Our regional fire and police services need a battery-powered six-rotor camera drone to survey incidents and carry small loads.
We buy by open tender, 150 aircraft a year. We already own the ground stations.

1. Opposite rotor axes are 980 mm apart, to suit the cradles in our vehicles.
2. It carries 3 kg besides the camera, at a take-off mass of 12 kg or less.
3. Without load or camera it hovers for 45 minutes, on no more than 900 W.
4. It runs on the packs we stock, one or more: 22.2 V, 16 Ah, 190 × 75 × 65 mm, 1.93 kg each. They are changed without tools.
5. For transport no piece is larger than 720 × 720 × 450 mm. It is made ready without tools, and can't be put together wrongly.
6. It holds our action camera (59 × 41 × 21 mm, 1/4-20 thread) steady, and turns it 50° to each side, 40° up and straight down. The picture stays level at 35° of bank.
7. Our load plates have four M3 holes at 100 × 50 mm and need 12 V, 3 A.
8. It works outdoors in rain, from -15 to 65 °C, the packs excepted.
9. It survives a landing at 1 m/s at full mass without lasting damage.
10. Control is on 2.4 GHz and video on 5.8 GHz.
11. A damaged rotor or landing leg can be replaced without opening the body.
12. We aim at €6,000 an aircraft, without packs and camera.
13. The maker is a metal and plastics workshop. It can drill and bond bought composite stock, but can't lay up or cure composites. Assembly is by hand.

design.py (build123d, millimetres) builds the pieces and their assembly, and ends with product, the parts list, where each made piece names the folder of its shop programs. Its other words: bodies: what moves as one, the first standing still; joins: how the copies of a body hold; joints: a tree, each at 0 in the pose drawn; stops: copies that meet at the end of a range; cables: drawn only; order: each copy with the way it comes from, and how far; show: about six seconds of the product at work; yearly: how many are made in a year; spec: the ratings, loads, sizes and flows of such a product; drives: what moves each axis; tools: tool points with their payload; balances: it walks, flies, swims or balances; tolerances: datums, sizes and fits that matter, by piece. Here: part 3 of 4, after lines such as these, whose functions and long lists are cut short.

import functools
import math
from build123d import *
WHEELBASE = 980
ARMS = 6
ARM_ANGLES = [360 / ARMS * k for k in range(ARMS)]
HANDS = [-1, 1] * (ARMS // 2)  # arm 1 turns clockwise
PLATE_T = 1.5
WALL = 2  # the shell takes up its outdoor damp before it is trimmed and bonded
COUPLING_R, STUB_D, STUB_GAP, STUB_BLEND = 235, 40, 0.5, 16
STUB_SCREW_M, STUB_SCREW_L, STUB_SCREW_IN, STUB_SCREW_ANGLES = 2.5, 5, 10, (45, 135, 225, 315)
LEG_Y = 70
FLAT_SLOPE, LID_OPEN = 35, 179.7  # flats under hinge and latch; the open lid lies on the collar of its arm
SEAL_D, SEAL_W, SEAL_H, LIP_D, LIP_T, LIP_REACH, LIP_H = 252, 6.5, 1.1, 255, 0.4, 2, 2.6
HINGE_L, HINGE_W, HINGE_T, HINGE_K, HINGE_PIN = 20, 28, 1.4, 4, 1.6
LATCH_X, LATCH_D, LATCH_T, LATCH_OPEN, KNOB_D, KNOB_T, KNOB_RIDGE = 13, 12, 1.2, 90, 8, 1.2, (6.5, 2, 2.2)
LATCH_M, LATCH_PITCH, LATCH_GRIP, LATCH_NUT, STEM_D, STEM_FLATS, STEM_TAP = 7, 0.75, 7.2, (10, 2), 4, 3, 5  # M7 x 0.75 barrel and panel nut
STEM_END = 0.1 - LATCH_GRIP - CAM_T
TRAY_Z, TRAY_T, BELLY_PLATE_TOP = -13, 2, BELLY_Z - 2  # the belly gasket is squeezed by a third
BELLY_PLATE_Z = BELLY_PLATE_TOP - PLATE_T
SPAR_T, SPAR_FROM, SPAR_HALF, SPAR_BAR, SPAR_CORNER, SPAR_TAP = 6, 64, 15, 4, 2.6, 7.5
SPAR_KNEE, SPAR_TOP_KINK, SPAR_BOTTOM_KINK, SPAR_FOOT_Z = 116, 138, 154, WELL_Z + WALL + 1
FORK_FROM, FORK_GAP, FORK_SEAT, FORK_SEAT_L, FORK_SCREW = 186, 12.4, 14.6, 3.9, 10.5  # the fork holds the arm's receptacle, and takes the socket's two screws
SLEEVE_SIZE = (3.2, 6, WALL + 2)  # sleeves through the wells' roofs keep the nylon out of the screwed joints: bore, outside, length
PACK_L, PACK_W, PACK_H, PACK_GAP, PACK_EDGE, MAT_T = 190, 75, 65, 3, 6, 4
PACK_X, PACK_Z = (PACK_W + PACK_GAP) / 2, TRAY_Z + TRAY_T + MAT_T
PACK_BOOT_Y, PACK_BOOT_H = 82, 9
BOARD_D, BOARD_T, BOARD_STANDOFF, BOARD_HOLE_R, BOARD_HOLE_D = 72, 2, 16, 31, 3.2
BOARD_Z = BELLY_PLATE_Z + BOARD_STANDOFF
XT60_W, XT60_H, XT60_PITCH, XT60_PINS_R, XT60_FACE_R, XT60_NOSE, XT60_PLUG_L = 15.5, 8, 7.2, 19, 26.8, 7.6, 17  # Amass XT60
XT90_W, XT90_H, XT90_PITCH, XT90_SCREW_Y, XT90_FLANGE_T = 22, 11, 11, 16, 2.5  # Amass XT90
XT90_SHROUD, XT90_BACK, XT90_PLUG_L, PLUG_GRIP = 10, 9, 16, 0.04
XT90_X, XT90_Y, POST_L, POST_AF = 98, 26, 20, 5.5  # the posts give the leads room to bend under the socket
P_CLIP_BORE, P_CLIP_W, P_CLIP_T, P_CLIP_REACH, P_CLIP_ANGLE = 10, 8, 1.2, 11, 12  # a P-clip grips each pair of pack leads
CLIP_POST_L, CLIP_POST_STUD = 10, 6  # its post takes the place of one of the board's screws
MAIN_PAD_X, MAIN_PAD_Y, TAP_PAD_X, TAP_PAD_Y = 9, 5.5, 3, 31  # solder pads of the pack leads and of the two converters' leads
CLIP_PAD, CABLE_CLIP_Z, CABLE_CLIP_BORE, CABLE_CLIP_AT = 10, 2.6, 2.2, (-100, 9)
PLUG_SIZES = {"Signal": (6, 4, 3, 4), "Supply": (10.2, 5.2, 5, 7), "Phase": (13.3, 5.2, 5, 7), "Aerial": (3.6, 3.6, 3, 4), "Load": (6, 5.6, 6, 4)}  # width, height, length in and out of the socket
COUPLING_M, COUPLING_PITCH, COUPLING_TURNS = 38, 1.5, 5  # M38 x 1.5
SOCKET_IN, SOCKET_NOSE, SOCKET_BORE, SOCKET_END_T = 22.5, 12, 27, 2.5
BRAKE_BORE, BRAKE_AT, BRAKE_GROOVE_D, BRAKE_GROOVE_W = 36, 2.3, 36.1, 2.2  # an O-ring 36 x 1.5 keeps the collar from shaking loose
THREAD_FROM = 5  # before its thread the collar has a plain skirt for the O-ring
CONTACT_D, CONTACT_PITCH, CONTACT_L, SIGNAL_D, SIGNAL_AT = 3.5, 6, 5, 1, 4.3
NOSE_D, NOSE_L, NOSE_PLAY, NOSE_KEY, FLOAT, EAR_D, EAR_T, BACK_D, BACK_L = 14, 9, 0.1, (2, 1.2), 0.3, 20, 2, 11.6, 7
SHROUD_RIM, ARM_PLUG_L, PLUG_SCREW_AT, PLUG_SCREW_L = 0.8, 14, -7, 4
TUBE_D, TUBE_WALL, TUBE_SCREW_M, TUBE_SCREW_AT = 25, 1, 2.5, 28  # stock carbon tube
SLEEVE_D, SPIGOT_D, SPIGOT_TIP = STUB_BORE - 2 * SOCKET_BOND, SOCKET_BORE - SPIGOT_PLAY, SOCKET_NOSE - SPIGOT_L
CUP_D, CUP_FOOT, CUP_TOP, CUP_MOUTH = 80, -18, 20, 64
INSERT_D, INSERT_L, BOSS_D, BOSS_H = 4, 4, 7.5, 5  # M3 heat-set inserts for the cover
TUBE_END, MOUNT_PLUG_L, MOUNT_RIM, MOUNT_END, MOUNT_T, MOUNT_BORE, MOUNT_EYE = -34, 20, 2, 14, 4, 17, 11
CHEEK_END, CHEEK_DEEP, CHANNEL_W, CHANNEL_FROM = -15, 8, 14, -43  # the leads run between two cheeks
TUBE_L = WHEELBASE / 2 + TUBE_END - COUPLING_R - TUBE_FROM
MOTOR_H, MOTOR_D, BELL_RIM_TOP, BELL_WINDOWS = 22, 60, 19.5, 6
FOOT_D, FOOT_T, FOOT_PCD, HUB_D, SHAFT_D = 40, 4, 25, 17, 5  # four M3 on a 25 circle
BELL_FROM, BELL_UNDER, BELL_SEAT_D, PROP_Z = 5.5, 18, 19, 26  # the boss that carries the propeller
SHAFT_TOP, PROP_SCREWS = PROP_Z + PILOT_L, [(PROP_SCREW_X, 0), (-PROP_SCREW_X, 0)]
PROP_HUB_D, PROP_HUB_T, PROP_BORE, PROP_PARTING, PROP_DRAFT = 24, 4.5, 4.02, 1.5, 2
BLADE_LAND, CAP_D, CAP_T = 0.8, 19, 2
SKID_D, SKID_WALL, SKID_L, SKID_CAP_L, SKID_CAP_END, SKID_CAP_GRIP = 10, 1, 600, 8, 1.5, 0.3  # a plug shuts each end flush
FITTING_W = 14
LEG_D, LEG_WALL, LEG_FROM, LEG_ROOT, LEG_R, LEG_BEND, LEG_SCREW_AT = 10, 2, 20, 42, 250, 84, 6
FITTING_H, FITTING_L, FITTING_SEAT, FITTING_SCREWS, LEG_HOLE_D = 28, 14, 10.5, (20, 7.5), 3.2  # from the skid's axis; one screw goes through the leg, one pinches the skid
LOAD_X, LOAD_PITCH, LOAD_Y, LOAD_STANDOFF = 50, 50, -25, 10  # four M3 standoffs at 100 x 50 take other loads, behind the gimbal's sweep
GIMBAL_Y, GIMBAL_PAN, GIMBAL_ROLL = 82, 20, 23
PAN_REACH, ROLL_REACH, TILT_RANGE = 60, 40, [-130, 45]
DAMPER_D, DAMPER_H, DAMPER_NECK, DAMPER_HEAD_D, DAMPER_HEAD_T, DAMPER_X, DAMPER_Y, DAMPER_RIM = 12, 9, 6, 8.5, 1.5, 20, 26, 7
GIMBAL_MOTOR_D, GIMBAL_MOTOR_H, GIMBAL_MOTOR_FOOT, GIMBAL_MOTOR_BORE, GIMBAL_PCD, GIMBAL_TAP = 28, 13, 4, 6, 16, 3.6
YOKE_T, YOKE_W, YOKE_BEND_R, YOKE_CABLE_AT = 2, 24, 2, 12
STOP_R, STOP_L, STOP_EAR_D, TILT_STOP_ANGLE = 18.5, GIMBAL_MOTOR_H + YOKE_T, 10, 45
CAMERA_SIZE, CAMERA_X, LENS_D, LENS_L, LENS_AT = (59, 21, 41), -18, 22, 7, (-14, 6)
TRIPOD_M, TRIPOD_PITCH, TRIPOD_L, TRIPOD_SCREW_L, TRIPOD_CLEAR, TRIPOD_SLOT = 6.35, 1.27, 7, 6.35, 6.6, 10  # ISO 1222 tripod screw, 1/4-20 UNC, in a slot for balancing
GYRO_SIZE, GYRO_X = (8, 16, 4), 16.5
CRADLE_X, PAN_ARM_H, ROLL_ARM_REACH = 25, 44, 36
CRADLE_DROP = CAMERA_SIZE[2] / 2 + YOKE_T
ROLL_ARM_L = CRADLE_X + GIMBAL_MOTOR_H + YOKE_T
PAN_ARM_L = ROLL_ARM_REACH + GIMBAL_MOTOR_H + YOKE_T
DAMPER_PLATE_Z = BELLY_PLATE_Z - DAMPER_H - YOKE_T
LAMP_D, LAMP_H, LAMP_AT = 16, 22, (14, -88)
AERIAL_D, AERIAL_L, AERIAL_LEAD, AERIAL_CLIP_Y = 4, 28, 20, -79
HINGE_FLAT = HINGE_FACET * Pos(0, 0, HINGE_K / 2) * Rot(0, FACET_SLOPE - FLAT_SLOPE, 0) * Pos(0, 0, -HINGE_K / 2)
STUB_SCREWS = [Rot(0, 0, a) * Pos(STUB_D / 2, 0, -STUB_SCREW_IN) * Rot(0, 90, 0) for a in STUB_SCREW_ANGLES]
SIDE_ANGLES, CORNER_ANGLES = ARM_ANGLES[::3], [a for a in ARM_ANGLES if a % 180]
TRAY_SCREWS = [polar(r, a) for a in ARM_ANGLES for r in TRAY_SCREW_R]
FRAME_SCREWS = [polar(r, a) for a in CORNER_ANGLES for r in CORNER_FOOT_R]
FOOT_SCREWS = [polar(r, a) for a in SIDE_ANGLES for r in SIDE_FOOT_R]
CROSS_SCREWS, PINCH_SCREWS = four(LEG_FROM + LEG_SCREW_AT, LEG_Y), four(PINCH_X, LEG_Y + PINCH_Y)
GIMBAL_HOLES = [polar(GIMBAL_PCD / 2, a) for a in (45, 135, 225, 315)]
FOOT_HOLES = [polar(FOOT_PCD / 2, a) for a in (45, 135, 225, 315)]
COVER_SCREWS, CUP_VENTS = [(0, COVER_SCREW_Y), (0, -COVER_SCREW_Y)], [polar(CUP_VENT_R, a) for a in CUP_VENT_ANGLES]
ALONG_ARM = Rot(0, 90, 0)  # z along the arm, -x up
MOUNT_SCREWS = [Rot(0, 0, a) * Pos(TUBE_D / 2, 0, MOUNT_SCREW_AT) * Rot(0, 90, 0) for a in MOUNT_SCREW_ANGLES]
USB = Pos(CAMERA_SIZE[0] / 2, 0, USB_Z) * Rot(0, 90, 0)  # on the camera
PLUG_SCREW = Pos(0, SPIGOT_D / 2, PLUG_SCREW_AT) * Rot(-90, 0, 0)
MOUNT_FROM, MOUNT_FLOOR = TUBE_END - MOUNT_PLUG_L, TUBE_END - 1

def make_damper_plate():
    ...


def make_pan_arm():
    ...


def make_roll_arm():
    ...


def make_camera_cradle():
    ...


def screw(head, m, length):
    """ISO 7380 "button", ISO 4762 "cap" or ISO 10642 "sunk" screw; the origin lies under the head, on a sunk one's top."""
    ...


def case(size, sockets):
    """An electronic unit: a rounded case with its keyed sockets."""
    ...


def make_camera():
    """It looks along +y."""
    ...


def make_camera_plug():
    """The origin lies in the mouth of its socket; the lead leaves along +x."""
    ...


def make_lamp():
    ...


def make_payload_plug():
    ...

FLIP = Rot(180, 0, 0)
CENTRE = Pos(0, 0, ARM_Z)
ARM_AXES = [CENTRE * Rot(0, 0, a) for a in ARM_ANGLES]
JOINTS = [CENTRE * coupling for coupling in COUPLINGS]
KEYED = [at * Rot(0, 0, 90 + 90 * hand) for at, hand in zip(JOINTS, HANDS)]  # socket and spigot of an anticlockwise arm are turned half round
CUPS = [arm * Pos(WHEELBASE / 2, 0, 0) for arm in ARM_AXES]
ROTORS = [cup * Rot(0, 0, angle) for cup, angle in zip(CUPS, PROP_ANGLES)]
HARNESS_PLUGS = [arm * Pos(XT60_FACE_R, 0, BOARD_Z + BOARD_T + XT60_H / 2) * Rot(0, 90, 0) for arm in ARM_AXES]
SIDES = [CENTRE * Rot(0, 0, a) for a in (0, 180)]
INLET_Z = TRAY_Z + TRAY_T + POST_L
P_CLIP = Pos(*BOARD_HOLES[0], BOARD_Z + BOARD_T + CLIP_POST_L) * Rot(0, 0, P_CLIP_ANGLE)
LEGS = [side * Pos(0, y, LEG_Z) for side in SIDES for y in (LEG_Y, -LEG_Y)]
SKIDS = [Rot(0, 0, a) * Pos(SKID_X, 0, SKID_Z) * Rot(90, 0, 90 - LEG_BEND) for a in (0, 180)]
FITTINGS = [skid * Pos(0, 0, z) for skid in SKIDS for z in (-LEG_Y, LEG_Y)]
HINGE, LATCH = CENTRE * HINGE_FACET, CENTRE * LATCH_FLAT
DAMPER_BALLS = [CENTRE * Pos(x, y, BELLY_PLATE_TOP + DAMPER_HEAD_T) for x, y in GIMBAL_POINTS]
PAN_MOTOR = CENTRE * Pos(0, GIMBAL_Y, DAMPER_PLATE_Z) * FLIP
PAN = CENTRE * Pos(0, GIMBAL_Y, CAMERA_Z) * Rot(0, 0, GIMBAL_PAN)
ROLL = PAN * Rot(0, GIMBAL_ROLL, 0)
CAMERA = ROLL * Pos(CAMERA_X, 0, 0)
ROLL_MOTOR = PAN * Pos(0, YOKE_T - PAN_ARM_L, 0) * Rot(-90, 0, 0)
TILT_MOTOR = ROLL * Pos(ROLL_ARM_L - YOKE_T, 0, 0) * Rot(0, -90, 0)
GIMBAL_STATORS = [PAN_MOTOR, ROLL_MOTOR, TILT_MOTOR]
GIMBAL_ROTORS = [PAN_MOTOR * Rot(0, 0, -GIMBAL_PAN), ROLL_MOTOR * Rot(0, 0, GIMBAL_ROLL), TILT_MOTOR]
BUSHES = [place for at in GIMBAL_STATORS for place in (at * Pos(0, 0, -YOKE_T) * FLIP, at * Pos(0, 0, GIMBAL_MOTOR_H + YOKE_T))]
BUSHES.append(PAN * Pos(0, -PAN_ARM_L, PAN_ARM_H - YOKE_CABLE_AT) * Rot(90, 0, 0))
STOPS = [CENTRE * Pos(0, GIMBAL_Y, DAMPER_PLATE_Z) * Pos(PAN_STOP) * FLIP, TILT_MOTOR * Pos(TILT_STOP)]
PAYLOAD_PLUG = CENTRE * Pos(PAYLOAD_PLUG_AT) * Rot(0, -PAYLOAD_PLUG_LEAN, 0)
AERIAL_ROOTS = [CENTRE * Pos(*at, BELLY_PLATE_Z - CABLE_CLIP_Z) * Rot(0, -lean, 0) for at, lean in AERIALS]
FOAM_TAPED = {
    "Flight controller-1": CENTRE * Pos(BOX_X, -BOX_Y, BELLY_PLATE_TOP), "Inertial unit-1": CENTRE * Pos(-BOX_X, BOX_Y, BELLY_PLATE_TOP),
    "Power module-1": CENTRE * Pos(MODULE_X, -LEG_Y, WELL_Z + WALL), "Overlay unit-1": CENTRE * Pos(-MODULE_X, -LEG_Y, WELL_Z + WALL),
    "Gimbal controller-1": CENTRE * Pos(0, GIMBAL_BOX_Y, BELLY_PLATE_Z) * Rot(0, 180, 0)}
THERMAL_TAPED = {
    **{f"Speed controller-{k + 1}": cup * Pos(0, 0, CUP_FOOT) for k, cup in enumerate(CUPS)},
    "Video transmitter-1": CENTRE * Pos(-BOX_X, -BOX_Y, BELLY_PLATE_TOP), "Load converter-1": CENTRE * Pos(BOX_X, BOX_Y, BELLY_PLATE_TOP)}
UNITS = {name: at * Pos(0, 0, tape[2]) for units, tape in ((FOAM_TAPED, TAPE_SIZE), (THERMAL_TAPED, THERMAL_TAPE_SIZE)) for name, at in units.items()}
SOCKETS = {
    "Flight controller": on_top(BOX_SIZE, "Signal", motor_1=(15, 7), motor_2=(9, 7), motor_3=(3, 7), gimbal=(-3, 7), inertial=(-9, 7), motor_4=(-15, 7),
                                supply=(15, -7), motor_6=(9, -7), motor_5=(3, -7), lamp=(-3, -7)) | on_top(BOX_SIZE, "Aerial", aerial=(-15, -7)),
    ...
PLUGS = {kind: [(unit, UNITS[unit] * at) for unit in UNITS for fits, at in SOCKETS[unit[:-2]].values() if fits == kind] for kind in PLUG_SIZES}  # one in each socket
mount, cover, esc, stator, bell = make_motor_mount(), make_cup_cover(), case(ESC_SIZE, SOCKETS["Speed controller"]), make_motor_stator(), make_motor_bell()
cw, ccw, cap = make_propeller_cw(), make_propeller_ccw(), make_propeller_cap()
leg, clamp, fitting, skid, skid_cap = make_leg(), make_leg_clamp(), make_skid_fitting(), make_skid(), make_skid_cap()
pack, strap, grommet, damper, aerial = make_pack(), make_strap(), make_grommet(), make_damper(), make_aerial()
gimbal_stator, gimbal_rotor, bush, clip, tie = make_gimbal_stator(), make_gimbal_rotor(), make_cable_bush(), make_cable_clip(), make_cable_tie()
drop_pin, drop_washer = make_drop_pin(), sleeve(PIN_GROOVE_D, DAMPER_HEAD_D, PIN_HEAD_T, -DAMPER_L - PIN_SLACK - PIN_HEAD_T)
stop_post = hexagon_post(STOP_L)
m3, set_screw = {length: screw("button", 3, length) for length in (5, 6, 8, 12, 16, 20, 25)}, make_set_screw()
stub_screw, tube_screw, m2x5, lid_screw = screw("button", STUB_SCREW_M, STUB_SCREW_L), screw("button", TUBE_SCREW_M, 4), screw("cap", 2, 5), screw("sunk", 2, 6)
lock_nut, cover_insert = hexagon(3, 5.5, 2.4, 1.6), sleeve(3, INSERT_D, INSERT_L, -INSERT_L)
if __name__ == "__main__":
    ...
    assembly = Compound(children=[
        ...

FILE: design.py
        *[at * Pos(x, y, CUP_FOOT - PLATE_T) * FLIP * m3[5] for at in CUPS for x, y in COVER_SCREWS],  # Cover screw, thread lock
        *[at * stator for at in CUPS],  # Motor stator
        *[at * bell for at in ROTORS],  # Motor bell
        *[at * Pos(x, y, -MOUNT_T) * FLIP * m3[8] for at in CUPS for x, y in FOOT_HOLES],  # Motor screw, thread lock
        *[at * Pos(0, 0, PROP_Z) * cw for at in ROTORS[0::2]],  # Propeller CW
        *[at * Pos(0, 0, PROP_Z) * ccw for at in ROTORS[1::2]],  # Propeller CCW
        *[at * Pos(0, 0, PROP_Z + PROP_HUB_T) * cap for at in ROTORS],  # Propeller cap
        *[at * Pos(x, y, PROP_Z + PROP_HUB_T + CAP_T) * m3[12] for at in ROTORS for x, y in PROP_SCREWS],  # Propeller screw, thread lock
        *[at * Pos(LEG_FROM, 0, 0) * Rot(90, 0, 0) * leg for at in LEGS],  # Leg
        *[CENTRE * Pos(x, y, BELLY_PLATE_Z) * FLIP * m3[16] for x, y in CROSS_SCREWS],  # Cross screw, thread lock

        *[CENTRE * Pos(x, y, BELLY_PLATE_TOP) * FLIP * m3[12] for x, y in PINCH_SCREWS],  # Pinch screw, thread lock
        *[at * fitting for at in FITTINGS],  # Skid fitting
        *[at * Pos(0, y, 0) * Rot(0, 90, 0) * Pos(0, 0, FITTING_W / 2) * m3[20] for at in FITTINGS for y in FITTING_SCREWS],  # Fitting screw
        *[at * Pos(0, y, 0) * Rot(0, -90, 0) * Pos(0, 0, FITTING_W / 2) * lock_nut for at in FITTINGS for y in FITTING_SCREWS],  # Fitting nut
        *[at * skid for at in SKIDS],  # Skid
        *[at * end * Pos(0, 0, SKID_L / 2) * skid_cap for at in SKIDS for end in (Pos(), FLIP)],  # Skid cap
        *[at * damper for at in DAMPER_BALLS],  # Damper ball
        *[at * drop_pin for at in DAMPER_BALLS],  # Anti-drop pin
        *[at * drop_washer for at in DAMPER_BALLS],  # Anti-drop washer
        CENTRE * Pos(0, GIMBAL_Y, DAMPER_PLATE_Z) * make_damper_plate(),  # Damper plate-1
        GIMBAL_STATORS[0] * gimbal_stator,  # Pan motor stator-1
        GIMBAL_ROTORS[0] * gimbal_rotor,  # Pan motor rotor-1
        GIMBAL_STATORS[1] * gimbal_stator,  # Roll motor stator-1
        GIMBAL_ROTORS[1] * gimbal_rotor,  # Roll motor rotor-1
        GIMBAL_STATORS[2] * gimbal_stator,  # Tilt motor stator-1
        GIMBAL_ROTORS[2] * gimbal_rotor,  # Tilt motor rotor-1
        *[at * Pos(x, y, -YOKE_T) * FLIP * m2x5 for at in GIMBAL_STATORS for x, y in GIMBAL_HOLES],  # Gimbal stator screw, thread lock
        *[at * Pos(x, y, GIMBAL_MOTOR_H + YOKE_T) * m2x5 for at in GIMBAL_ROTORS for x, y in GIMBAL_HOLES],  # Gimbal rotor screw, thread lock
        *[at * bush for at in BUSHES],  # Cable bush
        *[at * stop_post for at in STOPS],  # Stop post
        *[at * Pos(0, 0, -YOKE_T) * FLIP * m3[8] for at in STOPS],  # Stop screw, thread lock
        PAN * Plane((0, -PAN_ARM_L, PAN_ARM_H), (0, 1, 0), (0, 0, -1)).location * make_pan_arm(),  # Pan arm-1
        ROLL * Plane((ROLL_ARM_L, -ROLL_ARM_REACH, 0), (-1, 0, 0), (0, 1, 0)).location * make_roll_arm(),  # Roll arm-1
        ROLL * Plane((CRADLE_X, 0, -CRADLE_DROP), (-1, 0, 0), (0, 0, 1)).location * make_camera_cradle(),  # Camera cradle-1
        ROLL * Pos(GYRO_X, 0, YOKE_T - CRADLE_DROP) * case(GYRO_SIZE, {}),  # Camera gyro-1
        CAMERA * make_camera(),  # Camera-1
        CAMERA * USB * make_camera_plug(),  # Camera plug-1
        CAMERA * Pos(0, 0, -CRADLE_DROP) * FLIP * screw("button", TRIPOD_M, TRIPOD_SCREW_L),  # Camera screw-1
        CENTRE * Pos(*LAMP_AT, BELLY_PLATE_Z) * make_lamp(),  # Status lamp-1
        PAYLOAD_PLUG * make_payload_plug(),  # Payload plug-1
        AERIAL_ROOTS[0] * Pos(0, 0, -AERIAL_LEAD) * aerial,  # Video aerial-1
        AERIAL_ROOTS[1] * Pos(0, 0, -AERIAL_LEAD) * aerial,  # Control aerial-1
    ])


# ==== The product

def point(place, x=0, y=0, z=0):
    return [round(v, 3) for v in (place * Pos(x, y, z)).position]


def way(place, x=0, y=0, z=0):
    return [round(v, 5) for v in (place * Pos(x, y, z)).position - place.position]


def copies(name, count, group=0):
    """The names of one group of count copies."""
    return [f"{name}-{group * count + i + 1}" for i in range(count)]


def thread(d, pitch, start, end, male=False):
    return {"male": male, "d": d, "pitch": pitch, "from": list(start), "to": list(end)}


def made(folder, material, finish, **more):
    return {"folder": folder, "material": material, "finish": finish, **more}


def bought(name, material, finish, grams, **more):
    return {"bought": name, "material": material, "finish": finish, "grams": grams, **more}


def dark(name):
    return {"bought": name, "finish": "blackened steel"}


def gimbal_motor(z0, z1, grams):
    name = "brushless gimbal motor 2208, 12 V 0.6 A, 0.08 N m, hollow shaft, with bearings and magnetic encoder"
    return bought(name, "aluminium and steel", "black anodised", grams, threads=[thread(2, 0.4, (x, y, z0), (x, y, z1)) for x, y in GIMBAL_HOLES])


ALUMINIUM, STRONG_ALUMINIUM, CARBON, WHITE, BLACK = "aluminium 6061-T6", "aluminium 7075-T6", "#1c1c1e plastic", "white paint", "black anodised"
HINGE_NAME = "brass box hinge 20 x 28 x 1.4, 2 screws a leaf"
LATCH_NAME = "miniature quarter-turn latch, brass, flange 12, barrel M7 x 0.75, cam 12, with stops and a spring detent at both ends"
MOTOR_NAME = "brushless outrunner motor 5208, 340 KV, 24 slots, 22 poles, 22.2 V 30 A, 0.8 N m, balanced, for 18 inch propellers, 16 AWG leads"
PIECES = {
    "Body": made("body", "PA6", WHITE, inside=CARBON),
    "Lid": made("lid", "ASA", WHITE),
    "Hinge backing": made("hinge_backing", "stainless steel 304", "stainless steel"),
    "Corner spar": made("corner_spar", STRONG_ALUMINIUM, BLACK),
    "Side spar": made("side_spar", STRONG_ALUMINIUM, BLACK),
    "Battery tray": made("tray", ALUMINIUM, BLACK),
    "Pack mat": made("pack_mat", "foam", "dark grey foam"),
    "Belly plate": made("belly_plate", ALUMINIUM, BLACK),
    "Belly gasket": made("belly_gasket", "foam", "dark grey foam"),
    "Power board": made("power_board", "FR4", "black plastic"),
    "Arm socket": made("socket", ALUMINIUM, BLACK, threads=[thread(COUPLING_M, COUPLING_PITCH, (0, 0, SOCKET_NOSE), (0, 0, BRAKE_AT + BRAKE_GROOVE_W / 2), True)]),
    "Arm spigot": made("spigot", ALUMINIUM, BLACK),
    "Collar": made("collar", ALUMINIUM, BLACK, threads=[thread(COUPLING_M, COUPLING_PITCH, (0, 0, THREAD_FROM), (0, 0, SOCKET_NOSE))]),
    "Motor mount": made("motor_mount", ALUMINIUM, BLACK),
    "Motor cup": made("motor_cup", "ASA", WHITE),
    "Cup top": made("cup_top", "ASA", WHITE),
    "Cup cover": made("cup_cover", ALUMINIUM, WHITE),
    "Propeller cap": made("propeller_cap", ALUMINIUM, BLACK),
    "Leg": made("leg", STRONG_ALUMINIUM, BLACK),
    "Leg clamp": made("leg_clamp", STRONG_ALUMINIUM, BLACK),
    "Skid fitting": made("skid_fitting", ALUMINIUM, "dark grey anodised"),
    "Damper plate": made("damper_plate", "aluminium 5052-H32", BLACK),
    "Pan arm": made("pan_arm", "aluminium 5052-H32", BLACK),
    "Roll arm": made("roll_arm", "aluminium 5052-H32", BLACK),
    "Camera cradle": made("camera_cradle", "aluminium 5052-H32", BLACK),
    "Arm tube": bought(f"roll-wrapped carbon fibre tube {TUBE_D} x {TUBE_D - 2 * TUBE_WALL}, lacquered white, cut to {TUBE_L:g}", "carbon fibre", WHITE, 24),
    "Skid": bought(f"roll-wrapped carbon fibre tube {SKID_D} x {SKID_D - 2 * SKID_WALL} x {SKID_L}", "carbon fibre", CARBON, 26),
    "Motor stator": bought(MOTOR_NAME, "copper on silicon steel, aluminium base", "#7a2418 paint", 95, threads=[thread(3, 0.5, (x, y, 0), (x, y, FOOT_T)) for x, y in FOOT_HOLES]),
    "Motor bell": bought(MOTOR_NAME, "aluminium and steel", BLACK, 65, threads=[thread(3, 0.5, (x, y, PROP_Z), (x, y, BELL_UNDER)) for x, y in PROP_SCREWS]),
    **{f"Propeller {hand}": bought(f"carbon fibre propeller 18 x 5.5 inch, {hand}, balanced, 8,000 rpm, bore 4, two M3 at 12", "carbon fibre", CARBON, 32) for hand in ("CW", "CCW")},
    "Speed controller": bought("brushless speed controller 40 A, 6S 25 V, sensorless, coated, with heat plate", "FR4 and aluminium", "#20304f plastic", 18),
    "Arm plug": bought("round arm plug, shrouded and keyed, 2 power contacts 40 A and 2 signal contacts", "PA6 and brass", "yellow plastic", 7),
    "Arm receptacle": bought("round arm receptacle, floating and keyed, 2 power contacts 40 A and 2 signal contacts", "PA6 and brass", "yellow plastic", 6),
    "Signal plug": bought("keyed wire-to-board plug with latch, 3 A a contact", "PA6 and brass", "white plastic", 0.2),
    "Supply plug": bought("XT30 plug, 30 A", "PA6 and brass", "yellow plastic", 1),
    "Phase plug": bought("MR30 three-pole plug, 30 A", "PA6 and brass", "yellow plastic", 1.5),
    "Aerial plug": bought("MMCX coaxial plug", "brass", "brass", 0.4),
    "Load plug": bought("keyed wire-to-board power plug with latch, 5 A a contact", "PA6 and brass", "white plastic", 0.4),
    "Camera plug": bought("angled micro-USB plug, power and video", "PVC and steel", "black plastic", 2),
    "Spigot O-ring": {"bought": "ORING 24x1.5"},
    "Collar O-ring": {"bought": "ORING 36x1.5"},
    "Lid seal": bought(f"self-adhesive lip seal {SEAL_W} x {SEAL_H} with a 3 mm lip, joined in a ring of {SEAL_D}", "rubber EPDM", "black rubber", 7, flexible=True),
    "Key pin": bought("hardened dowel pin 2.5 m6 x 14, steel, ISO 8734", "hardened steel, 60 HRC", "ground steel", 0.54),
    "Frame sleeve": bought(f"aluminium round spacer M3 x {SLEEVE_SIZE[2]}, plain, outside 6", "aluminium", "plain aluminium", 0.22),
    **{f"{name} standoff": {"bought": f"STANDOFF M3x{length}"} for name, length in (("Load", LOAD_STANDOFF), ("Board", BOARD_STANDOFF))},
    "Battery pack": bought("lithium polymer battery pack 6S 22.2 V 16 Ah 15C, with protection board, thermistor and balance lead", "lithium polymer", "#3a3d44 plastic", 1930),
    "Pack strap": bought("hook-and-loop battery strap 20 x 350", "fabric", "red fabric", 5, flexible=True),
    "Pack socket": bought("XT90E-M panel connector, 90 A", "PA6 and brass", "yellow plastic", 9),
    "Pack plug": bought("XT90-S anti-spark plug, 90 A", "PA6 and brass", "yellow plastic", 10),
    "Board socket": bought("XT60PW-F board connector, 60 A", "PA6 and brass", "yellow plastic", 4),
    "Harness plug": bought("XT60-M plug, 60 A", "PA6 and brass", "yellow plastic", 4),
    "Flight controller": bought("flight controller with 2.4 GHz receiver and settable start checks, 5 V 2 W", "aluminium", "plain aluminium", 30),
    "Inertial unit": bought("inertial unit with barometer, CAN, 5 V 0.8 W", "aluminium", "plain aluminium", 25),
    "Video transmitter": bought("HD video transmitter 5.8 GHz, 12 V 6 W", "aluminium", "plain aluminium", 34),
    "Load converter": bought("step-down converter, 25 V in, 12 V 7 A out, three outputs fused at 1, 3 and 5 A", "aluminium", "plain aluminium", 30),
    "Power module": bought("power module, 25 V in, 5 V 3 A out", "aluminium", "plain aluminium", 14),
    "Overlay unit": bought("flight data overlay unit, CAN, 5 V 0.8 W", "ABS", "dark grey plastic", 10),
    "Gimbal controller": bought("three-axis gimbal controller, 12 V 2.3 A, with a 5 V camera supply", "ABS", "dark grey plastic", 14),
    "Camera gyro": bought("gimbal gyro and accelerometer sensor on a lead, 3.3 V", "ABS", "black plastic", 1.5),
    "Satellite puck": bought("GNSS receiver and compass sensor, CAN, 5 V 0.4 W", "ABS", "white plastic", 36),
    "Foam tape": bought("double-sided foam tape pad 22 x 18 x 2", "foam", "dark grey foam", 0.3),
    "Thermal tape": bought("double-sided thermal tape pad 27 x 22 x 0.5, 1.5 W/mK", "acrylic", "grey plastic", 0.5),
    "Status lamp": bought("status lamp, LED 5 V 0.3 W, sealed, self-adhesive", "PC", "#b01820 plastic", 6),
    "Payload plug": bought("in-line payload power plug, 12 V 3 A, contacts rated 5 A", "PA6 and brass", "#b01820 plastic", 6),
    **{f"{link} aerial": bought(f"{band} GHz sleeve aerial on a coaxial lead", "brass in PVC", "black plastic", 1.5) for link, band in (("Video", 5.8), ("Control", 2.4))},
    "Belly grommet": bought(f"push-in grommet with a tapered lip, hole 12, bore 8, panel {WALL}", "rubber", "black rubber", 0.7),
    "Sleeve grommet": bought(f"soft isolating grommet, hole 10, bore 6, panel {WALL}", "rubber EPDM", "black rubber", 0.4),
    "Cable tie": bought("cable tie 2.5 x 100, nylon, 80 N", "pa66", "black plastic", 0.3, flexible=True),
    "Cable bush": bought("nylon cable bush, hole 7, bore 5.6, sheet 2", "PA6", "black plastic", 0.1),
    "Cable clip": bought("self-adhesive cable clip for a 2 mm cable", "PA6", "black plastic", 0.3),
    "Damper ball": bought("gimbal damper ball 12 x 9", "silicone", "black rubber", 1.1),
    "Anti-drop pin": bought("gimbal anti-drop pin 2.6 x 22, nylon", "pa66", "black plastic", 0.2),
    "Anti-drop washer": bought("push-on lock washer for a gimbal anti-drop pin, nylon", "pa66", "black plastic", 0.1, flexible=True),
    "Skid cap": bought("soft end plug for a 10 x 8 tube, head 10", "rubber", "black rubber", 0.6),
    **{f"{axis} motor stator": gimbal_motor(0, GIMBAL_TAP, 22) for axis in ("Pan", "Roll", "Tilt")},
    **{f"{axis} motor rotor": gimbal_motor(GIMBAL_MOTOR_H, GIMBAL_MOTOR_H - GIMBAL_TAP, 16) for axis in ("Pan", "Roll", "Tilt")},
    "Camera": bought("action camera 59 x 41 x 21, 5 V 3 W, 1/4-20 tripod thread", "PC", "#18181a plastic", 78,
                     threads=[thread(TRIPOD_M, TRIPOD_PITCH, (0, 0, -CAMERA_SIZE[2] / 2), (0, 0, TRIPOD_L - CAMERA_SIZE[2] / 2))]),
    "Camera screw": bought("button head screw 1/4-20 x 1/4 with a nylon locking patch", "stainless steel 304", "blackened steel", 3.2,
                           threads=[thread(TRIPOD_M, TRIPOD_PITCH, (0, 0, 0), (0, 0, -TRIPOD_SCREW_L), True)]),
    "Hinge fixed leaf": bought(HINGE_NAME, "brass", "brass", 2.8),
    "Hinge moving leaf": bought(HINGE_NAME, "brass", "brass", 2.1),
    "Latch base": bought(LATCH_NAME, "brass", "brass", 2.3, threads=[thread(LATCH_M, LATCH_PITCH, (0, 0, 0), (0, 0, 0.05 - LATCH_GRIP), True)]),
    "Latch knob": bought(LATCH_NAME, "brass", "brass", 1.6, threads=[thread(2, 0.4, (0, 0, STEM_END), (0, 0, STEM_END + STEM_TAP))]),
    "Latch cam": bought(LATCH_NAME, "brass", "brass", 1),
    "Latch nut": bought("thin panel nut M7x0.75, hexagon 10, 2 thick, brass", "brass", "brass", 0.8, threads=[thread(LATCH_M, LATCH_PITCH, (0, 0, 0), (0, 0, LATCH_NUT[1]))]),
    **{f"{name} post": bought(f"hexagon standoff M3 x {length}, female-female, {POST_AF} across flats, aluminium", "aluminium", finish, grams,
                              threads=[thread(3, 0.5, (0, 0, end), (0, 0, length / 2)) for end in (0, length)])
       for name, length, finish, grams in (("Socket", POST_L, "plain aluminium", 1.1), ("Stop", STOP_L, BLACK, 0.8))},
    "Clip post, thread lock": bought(f"male-female hexagon standoff M3 x {CLIP_POST_L} + {CLIP_POST_STUD}, {POST_AF} across flats, brass", "brass", "brass", 2.2, threads=[
        thread(3, 0.5, (0, 0, -0.75), (0, 0, -CLIP_POST_STUD), True), thread(3, 0.5, (0, 0, CLIP_POST_L), (0, 0, CLIP_POST_L - CLIP_POST_STUD))]),
    "Lead clip": bought("nylon P-clip 10 mm, 8 wide, M3, black", "pa66", "black plastic", 0.6, flexible=True),
    **{f"{name} trim": bought(f"self-adhesive edge trim for {TRAY_T} mm sheet, {length} long", "rubber EPDM", "black rubber", grams, flexible=True)
       for name, length, grams in (("Window", 285, 2.5), ("Slot", 55, 0.5))},
    "Cup insert": {"bought": f"INSERT M3x{INSERT_L}"},
    # Thread lock also seals the screws that pass through a wall. Next to ASA (lid, latch, mount and cover screws) it is a cyanoacrylate grade for plastics: an anaerobic one would crack it.
    "Lid screw, thread lock": dark("ISO10642 M2x6"),
    "Stub screw, thread lock": dark(f"ISO7380 M{STUB_SCREW_M}x{STUB_SCREW_L}"),
    "Plug set screw, thread lock": dark(f"ISO4026 M3x{PLUG_SCREW_L}"),
    **{f"{name} screw, thread lock": dark("ISO7380 M2.5x4") for name in ("Tube", "Mount")},
    **{f"{name} screw, thread lock": dark(f"ISO7380 M3x{length}") for length, names in (
        (5, ["Cover"]), (6, ["Lead clip"]), (8, ["Motor", "Spar", "Foot", "Tray", "Post", "Pack socket", "Board", "Stop"]), (12, ["Propeller", "Pinch"]), (16, ["Cross"]), (25, ["Frame"])) for name in names},
    **{f"{name} screw, thread lock": dark("ISO4762 M2x5") for name in ("Gimbal stator", "Gimbal rotor", "Latch")},
    "Fitting screw": {"bought": "ISO7380 M3x20"},
    "Fitting nut": {"bought": "ISO10511 M3"},
}
PROPELLERS = [f"Propeller {'CCW' if hand > 0 else 'CW'}-{k // 2 + 1}" for k, hand in enumerate(HANDS)]
SPARS = [f"Corner spar-{CORNER_ANGLES.index(a) + 1}" if a in CORNER_ANGLES else f"Side spar-{SIDE_ANGLES.index(a) + 1}" for a in ARM_ANGLES]
TAPES = dict(zip([*FOAM_TAPED, *THERMAL_TAPED], copies("Foam tape", len(FOAM_TAPED)) + copies("Thermal tape", len(THERMAL_TAPED))))
STUCK_ON = {**{f"Speed controller-{k + 1}": f"Cup cover-{k + 1}" for k in range(ARMS)}, "Power module-1": "Body-1", "Overlay unit-1": "Body-1"}
PLATE_UNITS = [unit for unit in UNITS if unit not in (*STUCK_ON, "Gimbal controller-1")]
PUCK_TAPE = f"Foam tape-{len(FOAM_TAPED) + 1}"
PLUGGED = [(f"{kind} plug-{i + 1}", unit, at) for kind, plugs in PLUGS.items() for i, (unit, at) in enumerate(plugs)]
STANDOFFS = [copies(f"{name} standoff", 4) for name in ("Load", "Board")]
STATOR_SCREWS, ROTOR_SCREWS = ([copies(f"Gimbal {side} screw, thread lock", 4, i) for i in range(3)] for side in ("stator", "rotor"))
BUSHED = ["Damper plate-1", "Pan arm-1", "Pan arm-1", "Roll arm-1", "Roll arm-1", "Camera cradle-1", "Pan arm-1"]
ABOVE, BELOW = [0, 0, 1], [0, 0, -1]

BODIES = {
    "frame": ["Body-1"],
    "lid": ["Lid-1", "Hinge moving leaf-1", "Hinge backing-1", *copies("Lid screw, thread lock", 2), "Latch base-1", "Latch nut-1", "Satellite puck-1", PUCK_TAPE],
    "latch cam": ["Latch knob-1", "Latch cam-1", "Latch screw, thread lock-1"],
    "pan arm": ["Pan motor rotor-1", "Pan arm-1", "Roll motor stator-1", *ROTOR_SCREWS[0], *STATOR_SCREWS[1], "Cable bush-2", "Cable bush-3", "Cable bush-7"],
    "roll arm": ["Roll motor rotor-1", "Roll arm-1", "Tilt motor stator-1", *ROTOR_SCREWS[1], *STATOR_SCREWS[2], "Cable bush-4", "Cable bush-5",
                 "Stop post-2", "Stop screw, thread lock-2"],
    "camera": ["Tilt motor rotor-1", "Camera cradle-1", "Camera-1", "Camera plug-1", "Camera gyro-1", "Camera screw-1", *ROTOR_SCREWS[2], "Cable bush-6"],
}
# "glue" is adhesive film under seal, gasket, mats, trims, electronic units, lamp and clips, retaining compound on the key, sealant under the latch,
# and toughened epoxy elsewhere. Spigot and motor mount cure in the tube in one jig, which holds the motor's seat square to the key.
JOINS = [
    ["Lid seal-1", "Body-1", "glue"], ["Latch base-1", "Lid-1", "glue"], ["Hinge backing-1", "Lid-1", "glue"], ["Hinge backing-2", "Body-1", "glue"],
    [PUCK_TAPE, "Lid-1", "glue"], [PUCK_TAPE, "Satellite puck-1", "glue"], ["Camera gyro-1", "Camera cradle-1", "glue"],
    *[[name, "Belly plate-1", "glue"] for name in ("Belly gasket-1", "Status lamp-1", "Cable clip-2", "Cable clip-3")],
    ["Cable clip-1", "Battery tray-1", "glue"], *[[f"Pack mat-{i}", f"Battery pack-{i}", "glue"] for i in (1, 2)],
    *[[bush, plate, "glue"] for bush, plate in zip(copies("Cable bush", len(BUSHES)), BUSHED)],
    *[[name, "Battery tray-1", "glue"] for name in ("Window trim-1", *copies("Slot trim", 2))],
    *[[tape, held, "glue"] for unit, tape in TAPES.items() for held in (unit, STUCK_ON.get(unit, "Belly plate-1"))],
    *[[name, "Body-1", "snap"] for name in copies("Belly grommet", 2) + copies("Sleeve grommet", len(FRAME_SCREWS))],
    *[[name, "Belly plate-1", "press"] for names in STANDOFFS for name in names],
    *[[f"Damper ball-{i + 1}", plate, "snap"] for i in range(4) for plate in ("Belly plate-1", "Damper plate-1")],
    *[[f"Anti-drop pin-{i + 1}", f"{other}-{i + 1}", kind] for i in range(4) for other, kind in (("Damper ball", "press"), ("Anti-drop washer", "snap"))],
    *[[f"Pack plug-{i}", f"Pack socket-{i}", "press"] for i in (1, 2)],  # plugs hold by their sprung contacts or latches and pull out
    *[[name, unit, "press"] for name, unit, _ in PLUGGED], ["Camera plug-1", "Camera-1", "press"],
    *[[f"Pack strap-{i + 1}", held, "tie"] for i in range(4) for held in (f"Battery pack-{i // 2 + 1}", "Battery tray-1")],  # closed by hook and loop
    *[join for i, clamp in enumerate((1, 2, 2, 1)) for join in (
        [f"Leg clamp-{clamp}", f"Leg-{i + 1}", "clamp"], [f"Skid fitting-{i + 1}", f"Leg-{i + 1}", "clamp"],
        [f"Skid fitting-{i + 1}", f"Skid-{i // 2 + 1}", "clamp"], [f"Skid cap-{i + 1}", f"Skid-{i // 2 + 1}", "press"])],
]
JOINT_LIST = [
    {"name": "lid", "type": "hinge", "on": "frame", "moves": "lid", "at": point(HINGE, z=HINGE_K / 2), "axis": way(HINGE, y=-1), "range": [0, LID_OPEN],
     "after": {"latch": LATCH_OPEN}, "holds_by": "hand"},
    {"name": "latch", "type": "hinge", "on": "lid", "moves": "latch cam", "at": point(LATCH), "axis": way(LATCH, z=-1), "range": [0, LATCH_OPEN], "holds_by": ["Latch base-1", "Latch knob-1"]},
    {"name": "pan", "type": "hinge", "on": "frame", "moves": "pan arm", "at": point(PAN_MOTOR, z=GIMBAL_MOTOR_H / 2), "axis": ABOVE, "range": [-PAN_REACH - GIMBAL_PAN, PAN_REACH - GIMBAL_PAN]},
    {"name": "roll", "type": "hinge", "on": "pan arm", "moves": "roll arm", "at": point(ROLL_MOTOR, z=GIMBAL_MOTOR_H / 2), "axis": way(PAN, y=1),
     "range": [-ROLL_REACH - GIMBAL_ROLL, ROLL_REACH - GIMBAL_ROLL]},
    {"name": "tilt", "type": "hinge", "on": "roll arm", "moves": "camera", "at": point(TILT_MOTOR, z=GIMBAL_MOTOR_H / 2), "axis": way(ROLL, x=1), "range": TILT_RANGE},
]
# The gimbal's ranges are its controller's; past them, pan and tilt meet their stop posts, and roll meets the pan arm
DRIVES = [{"joint": axis.lower(), "by": [f"{axis} motor stator-1", f"{axis} motor rotor-1"], "rated": 0.05, "peak": 0.08, "speed": 300} for axis in ("Pan", "Roll", "Tilt")]
for k in range(ARMS):
    n = k + 1
    BODIES[f"rotor {n}"] = [f"Motor bell-{n}", PROPELLERS[k], f"Propeller cap-{n}", *copies("Propeller screw, thread lock", 2, k)]
    BODIES[f"collar {n}"] = [f"Collar-{n}"]
    JOINS += [[f"{a}-{n}", f"{b}-{n}", kind] for a, b, kind in (
        ("Key pin", "Arm spigot", "glue"), ("Arm spigot", "Arm tube", "glue"), ("Motor mount", "Arm tube", "glue"), ("Motor cup", "Arm tube", "glue"),
        ("Cup top", "Arm tube", "glue"), ("Cup top", "Motor cup", "glue"), ("Harness plug", "Board socket", "press"))]
    JOINS += [[f"Arm socket-{n}", "Body-1", "glue"], [f"Board socket-{n}", "Power board-1", "solder"]]
    JOINS += [[name, f"Motor cup-{n}", "press"] for name in copies("Cup insert", 2, k)]  # the inserts are melted in
    JOINT_LIST += [
        {"name": f"rotor {n}", "type": "hinge", "on": "frame", "moves": f"rotor {n}", "at": point(CUPS[k], z=MOTOR_H / 2), "axis": [0, 0, HANDS[k]]},
        {"name": f"collar {n}", "type": "screw", "on": "frame", "moves": f"collar {n}", "at": point(JOINTS[k]), "axis": way(JOINTS[k], z=1),
         "pitch": COUPLING_PITCH, "range": [0, 360 * COUPLING_TURNS], "comes_out": True, "holds_by": [f"Collar O-ring-{n}", f"Collar-{n}"]}]
    DRIVES.append({"joint": f"rotor {n}", "by": [f"Motor stator-{n}", f"Motor bell-{n}"], "rated": 0.5, "peak": 0.8, "speed": 39000})  # 6,500 rpm


# ---- Order of assembly

def put(names, source=None, travel=30, **more):
    step = {"put": [names] if isinstance(names, str) else names, **more}
    return {**step, "from": source, "travel": travel} if source else step


def group(name, steps):
    return {"group": name, "steps": steps}


def stick(unit, source, travel):
    return [put(TAPES[unit], source, travel), put(unit, source, travel)]


def plug_in(*units, then=None):
    """Each plug goes straight into its socket; in the body it comes down through the hatch first."""
    return [put(name, path=[way(at, z=8), then]) if then else put(name, way(at, z=1), 10) for name, unit, at in PLUGGED if unit in units]


def arm_steps(k):
    """The leads are drawn in with the arm plug; they and the motor's come out of the cup's window, and are plugged in before the cover goes on."""
    n, inward, outward, esc = k + 1, way(JOINTS[k], z=-1), way(JOINTS[k], z=1), f"Speed controller-{k + 1}"
    return [
        put(f"Arm tube-{n}"), put(f"Motor mount-{n}", outward, 30), put(f"Collar-{n}", inward),
        group(f"spigot {n}", [put(f"Arm spigot-{n}"), put(f"Key pin-{n}", inward, 45), put(f"Spigot O-ring-{n}", inward, 40)]), put(f"@spigot {n}", inward, 60),
        *[put(name, way(JOINTS[k], y=side), 15) for name, side in zip(copies("Tube screw, thread lock", 2, k), (-1, 1))],
        *[put(name, way(CUPS[k] * ALONG_ARM * hole, z=1), 15) for name, hole in zip(copies("Mount screw, thread lock", 2, k), MOUNT_SCREWS)],
        group(f"cup {n}", [put(f"Motor cup-{n}"), put(copies("Cup insert", 2, k), BELOW, 10)]), put(f"@cup {n}", BELOW, 20), put(f"Cup top-{n}", ABOVE, 20),
        put(f"Arm plug-{n}", inward, 20), put(f"Plug set screw, thread lock-{n}", way(KEYED[k] * PLUG_SCREW, z=1), 15),
        put([f"Motor stator-{n}", f"Motor bell-{n}"], ABOVE, 30), put(copies("Motor screw, thread lock", 4, k), BELOW, 25),
        group(f"cover {n}", [put(f"Cup cover-{n}"), *stick(esc, ABOVE, 10), *plug_in(esc)]), put(f"@cover {n}", BELOW, 15), put(copies("Cover screw, thread lock", 2, k), BELOW, 15)]


def root_steps(k):
    """The socket's adhesive cures after belly plate and tray are screwed on."""
    n, inward, outward = k + 1, way(JOINTS[k], z=-1), way(JOINTS[k], z=1)
    return [
        put(SPARS[k], path=[way(ARM_AXES[k], x=-92), [0, 0, 110]]), put(f"Arm receptacle-{n}", outward, 40), put(f"Arm socket-{n}", outward, 40),
        put(copies("Spar screw, thread lock", 2, k), outward, 50), put(f"Collar O-ring-{n}", outward, 20),
        *[put(name, way(JOINTS[k] * hole, z=1), 12) for name, hole in zip(copies("Stub screw, thread lock", 4, k), STUB_SCREWS)]]


def motor_on(axis, i, moving):
    """A gimbal motor is screwed to the piece before it, and the next piece to its rotor."""
    out, back = way(GIMBAL_STATORS[i], z=1), way(GIMBAL_STATORS[i], z=-1)
    return [put([f"{axis} motor stator-1", f"{axis} motor rotor-1"], out, 15), put(STATOR_SCREWS[i], back, 10), put(f"Cable bush-{2 * i + 1}", back, 6),
            put(moving, out, 12), put(ROTOR_SCREWS[i], out, 10), put(f"Cable bush-{2 * i + 2}", out, 6)]


LATCH_IN, LID_IN = way(LATCH, z=-1), way(HINGE_FLAT, z=-1)
ORDER = [
    put("Body-1"), put("Hinge backing-2", path=[way(HINGE, z=-8), [30, 0, 0], [0, 0, 40]]),
    put(copies("Belly grommet", 2) + copies("Sleeve grommet", len(FRAME_SCREWS)), BELOW), put(copies("Frame sleeve", len(FRAME_SCREWS)), BELOW),
    *[step for k in range(ARMS) for step in root_steps(k)],
    group("belly", [  # the pack leads are soldered to their sockets and the board on the bench, and go into the body with it
        put("Belly plate-1"), put(STANDOFFS[0], ABOVE, 15), put(STANDOFFS[1], BELOW, 20), put("Belly gasket-1", ABOVE, 10),
        put(copies("Damper ball", 4), BELOW, 10), put(copies("Anti-drop pin", 4), ABOVE, 25), *stick("Gimbal controller-1", BELOW, 15),
        put(["Status lamp-1", "Cable clip-2", "Cable clip-3"], BELOW, 10), *[step for unit in PLATE_UNITS for step in stick(unit, ABOVE, 20)],
        group("power board", [put("Power board-1"), put(copies("Board socket", ARMS), ABOVE, 15)]), put("@power board", ABOVE, 20),
        put(copies("Board screw, thread lock", 2) + copies("Clip post, thread lock", 2), ABOVE, 20), put(copies("Lead clip", 2), ABOVE, 10), put(copies("Lead clip screw, thread lock", 2), ABOVE, 15)]),
    put(copies("Leg clamp", 2), BELOW), put("@belly", BELOW, 35), put(copies("Frame screw, thread lock", len(FRAME_SCREWS)) + copies("Foot screw, thread lock", len(FOOT_SCREWS)), BELOW),
    *[put(f"Leg-{i + 1}", path=[way(at, x=55), [0, 0, -40]]) for i, at in enumerate(LEGS)],
    put(copies("Cross screw, thread lock", 4) + copies("Pinch screw, thread lock", 4), BELOW),
    *[put(f"Skid fitting-{i + 1}", way(at, y=-1)) for i, at in enumerate(FITTINGS)], put(copies("Skid", 2), [0, -1, 0], 400),
    *[step for i, at in enumerate(FITTINGS) for step in (put(copies("Fitting screw", 2, i), way(at, x=1)), put(copies("Fitting nut", 2, i), way(at, x=-1), 12))],
    put(["Skid cap-1", "Skid cap-4"], [0, -1, 0], 20), put(["Skid cap-2", "Skid cap-3"], [0, 1, 0], 20),
    *[put(f"Harness plug-{k + 1}", path=[way(at, z=9), [0, 0, 100]]) for k, at in enumerate(HARNESS_PLUGS)],
    *stick("Power module-1", ABOVE, 100), *stick("Overlay unit-1", ABOVE, 100), *plug_in(*PLATE_UNITS, "Power module-1", "Overlay unit-1", then=[0, 0, 100]),
    group("gimbal", [
        put("Damper plate-1"), *motor_on("Pan", 0, "Pan arm-1"), put("Cable bush-7", way(BUSHES[-1], z=1), 6), *motor_on("Roll", 1, "Roll arm-1"), *motor_on("Tilt", 2, "Camera cradle-1"),
        *[step for i, at in enumerate(STOPS) for step in (put(f"Stop post-{i + 1}", way(at, z=1), 18), put(f"Stop screw, thread lock-{i + 1}", way(at, z=-1), 12))],
        put("Camera gyro-1", way(ROLL, y=1)), group("camera", [put("Camera-1"), put("Camera plug-1", way(ROLL, x=1), 10)]), put("@camera", way(ROLL, y=1), 40),
        put("Camera screw-1", way(ROLL, z=-1), 15)]),
    put("@gimbal", BELOW, 20), put(copies("Anti-drop washer", 4), BELOW, 6), *plug_in("Gimbal controller-1"),
    put(["Payload plug-1", "Video aerial-1", "Control aerial-1"], BELOW, 20), put(copies("Cable tie", 2), in_place="tied"),
    group("tray", [put("Battery tray-1"), put("Window trim-1", ABOVE, 10), *[put(f"Slot trim-{i + 1}", way(side, x=1), 25) for i, side in enumerate(SIDES)],
                   put([*copies("Socket post", 4), "Cable clip-1"], ABOVE, 10), put(copies("Post screw, thread lock", 4), BELOW, 15)]),
    put("@tray", ABOVE, 80), put(copies("Tray screw, thread lock", len(TRAY_SCREWS)), ABOVE, 80),
    *[put(f"Pack socket-{i + 1}", path=[way(side, x=12), [0, 0, 70]]) for i, side in enumerate(SIDES)],  # its leads slide into the open slot
    put(copies("Pack socket screw, thread lock", 4), ABOVE, 70), put("Lid seal-1", ABOVE, 15),
    *[step for i in (1, 2) for step in (group(f"pack {i}", [put(f"Battery pack-{i}"), put(f"Pack mat-{i}", BELOW, 10)]), put(f"@pack {i}", ABOVE, 80))],
    put(copies("Pack strap", 4), in_place="threaded"), put(copies("Pack plug", 2), ABOVE, 70),
    group("lid", [
        put("Lid-1"), put(PUCK_TAPE, BELOW, 40), put("Satellite puck-1", BELOW, 40), put("Hinge backing-1", LID_IN, 15),
        put(["Latch base-1", "Latch knob-1"], way(LATCH, z=1), 15), put("Latch nut-1", LATCH_IN, 15), put("Latch cam-1", LATCH_IN, 10), put("Latch screw, thread lock-1", LATCH_IN, 10),
        put(["Hinge fixed leaf-1", "Hinge moving leaf-1"], way(HINGE_FLAT, z=1), 15), put(copies("Lid screw, thread lock", 2), way(HINGE_FLAT, z=1), 10)]),
    put("@lid", path=[way(LATCH, x=8), [0, 0, 40]]), put(copies("Lid screw, thread lock", 2, 1), way(HINGE, z=1), 10),
    *[step for k, at in enumerate(JOINTS) for step in (group(f"arm {k + 1}", arm_steps(k)), put(f"@arm {k + 1}", way(at, z=1), 50))],
    put(PROPELLERS, ABOVE, 15), put(copies("Propeller cap", ARMS), ABOVE, 15), put(copies("Propeller screw, thread lock", 2 * ARMS), ABOVE, 15),
]

# ---- Cables
# Rails, and who drives what:
#     Rotor 1 to 6: XT60 on the board, 14 AWG (13 A at full mass, 30 A peak), arm plug, XT30, 40 A speed controller, MR30, three 16 AWG leads to the stator.
#     Each speed controller takes its pulse from output 1 to 6 of the flight controller; it is sensorless, and there is no brake.
#     Power module: 18 AWG from the board's rear tap, behind a 2 A fuse. Load converter: 18 AWG from its front tap, behind a 5 A fuse.
#   5 V, 3 A and CAN from the power module, which feeds nothing else: flight controller, inertial unit, satellite puck, overlay unit, status lamp; 0.9 A in all.
#   12 V, 7 A from the load converter, each output with its own fuse: video transmitter 0.5 A, gimbal controller 2.3 A, payload plug 3 A; 5.8 A in all.
#     Pan, roll and tilt motor with their encoders, and the gyro on the cradle: gimbal controller, one lead each through the hollow shafts; housings are clipped on afterwards.
#     Camera: 5 V from the gimbal controller, and video back, in one lead through all three shafts.
#     One plug joins the gimbal to the aircraft: 12 V, the flight controller's commands, and video to the transmitter, which also takes the overlay unit's data.
#   Control is on 2.4 GHz and video on 5.8 GHz. There is no stop button: the transmitter disarms the motors, and the packs' plugs isolate the aircraft.

def route(body, place, corners, d):
    """Points and directions along straight runs between the corners, with bends of a little over three diameters."""
    spots = [Vector(point(place, *corner)) for corner in corners]
    heads = [(b - a).normalized() for a, b in zip(spots, spots[1:])]
    through = [(spots[0], heads[0])]
    for corner, before, after in zip(spots[1:], heads, heads[1:]):
        back = 3.1 * d * math.tan(math.radians(before.get_angle(after)) / 2)
        through += [(corner - before * back, before), (corner + after * back, after)]
    through.append((spots[-1], heads[-1]))
    return [[body, [round(v, 2) for v in at], [round(v, 4) for v in head]] for at, head in through]


def cable(d, colour, *runs):
    """A run is (body, place, corners); between two runs the cable hangs free."""
    return {"d": d, "finish": f"{colour} rubber", "through": [spot for run in runs for spot in route(*run, d)]}


def stem(unit, socket, level=None, across=0, place=CENTRE):
    """The back of the plug in that socket and the first corner of its lead: straight out, or up to a level."""
    kind, at = SOCKETS[unit][socket]
    back = place.inverse() * UNITS[f"{unit}-1"] * at * Pos(0, across, PLUG_SIZES[kind][3])
    return [point(back), [*point(back)[:2], level] if way(back, z=1)[2] > 0.5 else point(back, z=STEM)]


def loom(start, spots, end, level):
    """From one stem to another, under the tray by the spots: (x, y) at that level, or (x, y, z)."""
    return [*start, *[(*spot, level)[:3] for spot in spots], *end[::-1]]


def under_pair(x, start, end):
    """The spots by which a lead crosses under a pair of pack leads, along y."""
    return [(x, start, DEEP), (x, end, DEEP)]


def link(colour, start, end, *spots, level):
    """A signal lead between two sockets (unit, socket)."""
    return cable(SIGNAL, colour, ("frame", CENTRE, loom(stem(*start, level), spots, stem(*end, level), level)))


def through(grommet, x, y, level, *onward):
    """The way down through a belly grommet and on from there, given from its far end like a stem."""
    return [*onward[::-1], (x, grommet + y, onward[0][2]), (x, grommet + y, level)]


AWG10, AWG14, AWG16, AWG18, SIGNAL, COAX, FLEX, STEM = 5.2, 3.4, 3, 2.2, 1.8, 1.2, 1.4, 7.5
DEEP, LOW, HIGH, MAIN_Z, TWIST = -26.3, -24.5, -22, -19.3, 0.7 * AWG10  # four levels under the tray; a twisted lead from its pair's middle
BOARD_TOP, PLUG_Z, LEAD_Z = BOARD_Z + BOARD_T, BOARD_Z + BOARD_T + XT60_H / 2, PACK_Z + PACK_H + PACK_BOOT_H / 2
STUB_BACK, BESIDE_SPAR = COUPLING_R - SOCKET_IN - BACK_L, (SPAR_T + AWG14) / 2 + 0.5
ARM_FROM = COUPLING_R + SPIGOT_TIP + ARM_PLUG_L - WHEELBASE / 2
POLES_OF_SUPPLY = ((1, "red"), (-1, "black"))
CONTROLLER, INERTIAL, MODULE, OVERLAY, GIMBAL_BOX = "Flight controller", "Inertial unit", "Power module", "Overlay unit", "Gimbal controller"
VIDEO, CONVERTER, ESC = "Video transmitter", "Load converter", "Speed controller"
SIGNAL_WAYS = [[], under_pair(40.5, -3, 20), [*under_pair(38.5, -5, 19), (26, 42)], [(24, -23.5), (-34, -23.5), *under_pair(-40.5, -12, 4)], [(40, -42), (-24, -34)],
               [(40, -45), (21, -37)]]  # from the flight controller to each spar
CABLES = []
for side in SIDES:  # each pair has a half twist over the pack and another under the tray, so that its field cancels at the compass
    for sign, colour in POLES_OF_SUPPLY:
        y, off, pad = XT90_Y + sign * XT90_PITCH / 2, sign * TWIST, (MAIN_PAD_X, -sign * MAIN_PAD_Y)
        clipped = [point(P_CLIP, x, -P_CLIP_REACH - sign * apart, P_CLIP_BORE / 2 + P_CLIP_T) for x, apart in ((1.3 * P_CLIP_W, TWIST - 0.3), (0, P_CLIP_BORE / 4 - 0.2))]
        CABLES += [
            cable(AWG10, colour, ("frame", side, [(PACK_X - off, PACK_BOOT_Y - 7, LEAD_Z), (PACK_X - off, 66 - off / 3, LEAD_Z), (66, 48, LEAD_Z + 3 + off), (XT90_X, y, LEAD_Z + 3 + off),
                                                  (XT90_X, y, INLET_Z + XT90_SHROUD + XT90_PLUG_L)])),
            cable(AWG10, colour, ("frame", side, [(XT90_X, y, INLET_Z - XT90_BACK), (XT90_X, y, MAIN_Z), (72, 20 + off, MAIN_Z), (53, 12, MAIN_Z - 1.6 - off), *clipped,
                                                  (*pad, MAIN_Z), (*pad, BOARD_TOP)]))]
for k, (arm, cup_at) in enumerate(zip(ARM_AXES, CUPS)):
    for sign, colour in POLES_OF_SUPPLY:
        y, z, low, plug_end = sign * XT60_PITCH / 2, -sign * CONTACT_PITCH / 2, PLUG_Z + (1 - sign) * AWG14 / 2, XT60_FACE_R + XT60_PLUG_L
        at_esc, in_channel = stem(ESC, "supply", across=sign * 2.5, place=CUPS[0])[0], 2 - sign * AWG14 / 2
        CABLES += [
            cable(AWG14, colour, ("frame", arm, [(plug_end, y, PLUG_Z), (plug_end + 4.2, y, PLUG_Z), (SPAR_FROM - 4, BESIDE_SPAR, low), (SPAR_KNEE, BESIDE_SPAR, low),
                                                 (SPAR_BOTTOM_KINK, BESIDE_SPAR, z), (FORK_FROM + 4, BESIDE_SPAR, z), (STUB_BACK - 3, 0, z), (STUB_BACK, 0, z)])),
            cable(AWG14, colour, ("frame", cup_at, [(ARM_FROM, 0, z), (ARM_FROM + 50, 0, z), (MOUNT_FROM - 20, in_channel, -3), (CHANNEL_FROM, in_channel, -5),
                                                    (TUBE_END, in_channel, -7), (at_esc[0] - 3.5, *at_esc[1:]), at_esc]))]
    for across in (-4, 0, 4):
        (x, y, z), turn = stem(ESC, "motor", across=across, place=CUPS[0])[0], 3.15 * AWG16
        root = math.sqrt((FOOT_D / 2) ** 2 - (y + 13) ** 2)
        CABLES.append(cable(AWG16, "black", ("frame", cup_at, [(x, y, z), (x + turn, y, z), (x + turn, y + 13, FOOT_T / 2), (root, y + 13, FOOT_T / 2)])))
    out = [(SPAR_FROM + (18 if k == 0 else -6), -BESIDE_SPAR, LOW), (SPAR_KNEE, -BESIDE_SPAR, LOW), (SPAR_BOTTOM_KINK, -BESIDE_SPAR, 0), (FORK_FROM + 4, -BESIDE_SPAR, 0),
           (STUB_BACK - 3, -SIGNAL_AT, 0), (STUB_BACK, -SIGNAL_AT, 0)]
    at_esc = stem(ESC, "signal", place=CUPS[0])[0]
    CABLES += [
        cable(SIGNAL, "orange", ("frame", CENTRE, loom(stem(CONTROLLER, f"motor_{k + 1}", LOW), SIGNAL_WAYS[k], [point(CENTRE.inverse() * arm, *spot) for spot in out[::-1]], LOW))),
        cable(SIGNAL, "orange", ("frame", cup_at, [(ARM_FROM, -SIGNAL_AT, 0), (ARM_FROM + 50, -SIGNAL_AT, 0), (MOUNT_FROM - 20, -SIGNAL_AT, -3), (CHANNEL_FROM, -3.4, -5), (TUBE_END, -3.4, -7),
                                                   (at_esc[0] - 4, *at_esc[1:]), at_esc]))]
for side, unit, spots in ((1, CONVERTER, []), (-1, MODULE, [(44, -39)])):
    CABLES += [cable(AWG18, colour, ("frame", CENTRE, loom([(side * sign * TAP_PAD_X, side * TAP_PAD_Y, z) for z in (BOARD_TOP, HIGH)], [(x, y - 2.5 * sign) for x, y in spots],
                                                           stem(unit, "supply", HIGH, 2.5 * sign), HIGH))) for sign, colour in POLES_OF_SUPPLY]
UNDER, CLIPPED_Z, OVER_PLATE = BELLY_PLATE_Z - 4.5, BELLY_PLATE_Z - CABLE_CLIP_Z, BELLY_PLATE_Z - 3.5
LID_LEAD_Y, LID_LEAD_Z = CABLE_CLIP_AT[1], TRAY_Z + TRAY_T + CABLE_CLIP_Z
LID_LOOP = [(-108, 46), (-108, 34), (-85, 34), (-85, 20), (-116, 20), (-116, 6), (-85, 6), (-85, LID_LEAD_Z), (-126, LID_LEAD_Z), (-126, LOW), (-90, LOW)]  # slack for the open lid
PAN_CABLE_Z, OVER_CAMERA, BEHIND, GAP_Y = PAN_ARM_H - YOKE_CABLE_AT, PAN_ARM_H - 7.6, -PAN_ARM_L - 7, 7.5 - ROLL_ARM_REACH
LANES = {"pan": 12.5, "tilt": 9.5, "roll": 7.8, "gyro": 6.1, "camera": 4.4, "aircraft": -9}  # x, between the rear dampers


def between_dampers(socket, across=0):
    """Out of the gimbal controller, and forward under the belly plate."""
    back, (x, y, z) = stem(GIMBAL_BOX, socket, across=across)
    return [back, (x, back[1] + 3, z), (LANES[socket] + across, GIMBAL_Y - DAMPER_Y - 4, OVER_PLATE)]


def to_pan_shaft(socket, x, y):
    return "frame", CENTRE, [*between_dampers(socket), (LANES[socket], LEG_Y + 3, OVER_PLATE), (x, GIMBAL_Y + y, OVER_PLATE), (x, GIMBAL_Y + y, DAMPER_PLATE_Z)]


def under_pan_arm(x, y, z):
    """Out of the pan shaft, back over the camera, and down to that height."""
    return [(x, y, PAN_ARM_H), (x, y, OVER_CAMERA), (x, -PAN_ARM_L / 2, OVER_CAMERA), (x, 12 - PAN_ARM_L, z)]


def to_roll_shaft(socket, x):
    return to_pan_shaft(socket, x, 0.6), ("pan arm", PAN, [*under_pan_arm(x, 0.6, PAN_CABLE_Z), (x, BEHIND, PAN_CABLE_Z), (x, BEHIND, 0), (x, -PAN_ARM_L, 0)])


def to_cradle(socket, x, z, end):
    """Through all three shafts; it leaves the last at height z and turns up or down to its end (x, z)."""
    over = YOKE_W / 2 + 3.5 + z
    return (*to_roll_shaft(socket, x),
            ("roll arm", ROLL, [(x, -ROLL_ARM_REACH, 0), (x, GAP_Y, 0), (30, GAP_Y, over), (ROLL_ARM_L + 8, -16, over), (ROLL_ARM_L + 8, 0, z), (ROLL_ARM_L, 0, z)]),
            ("camera", ROLL, [(CRADLE_X, 0, z), (end[0], 0, z), (end[0], 0, end[1])]))
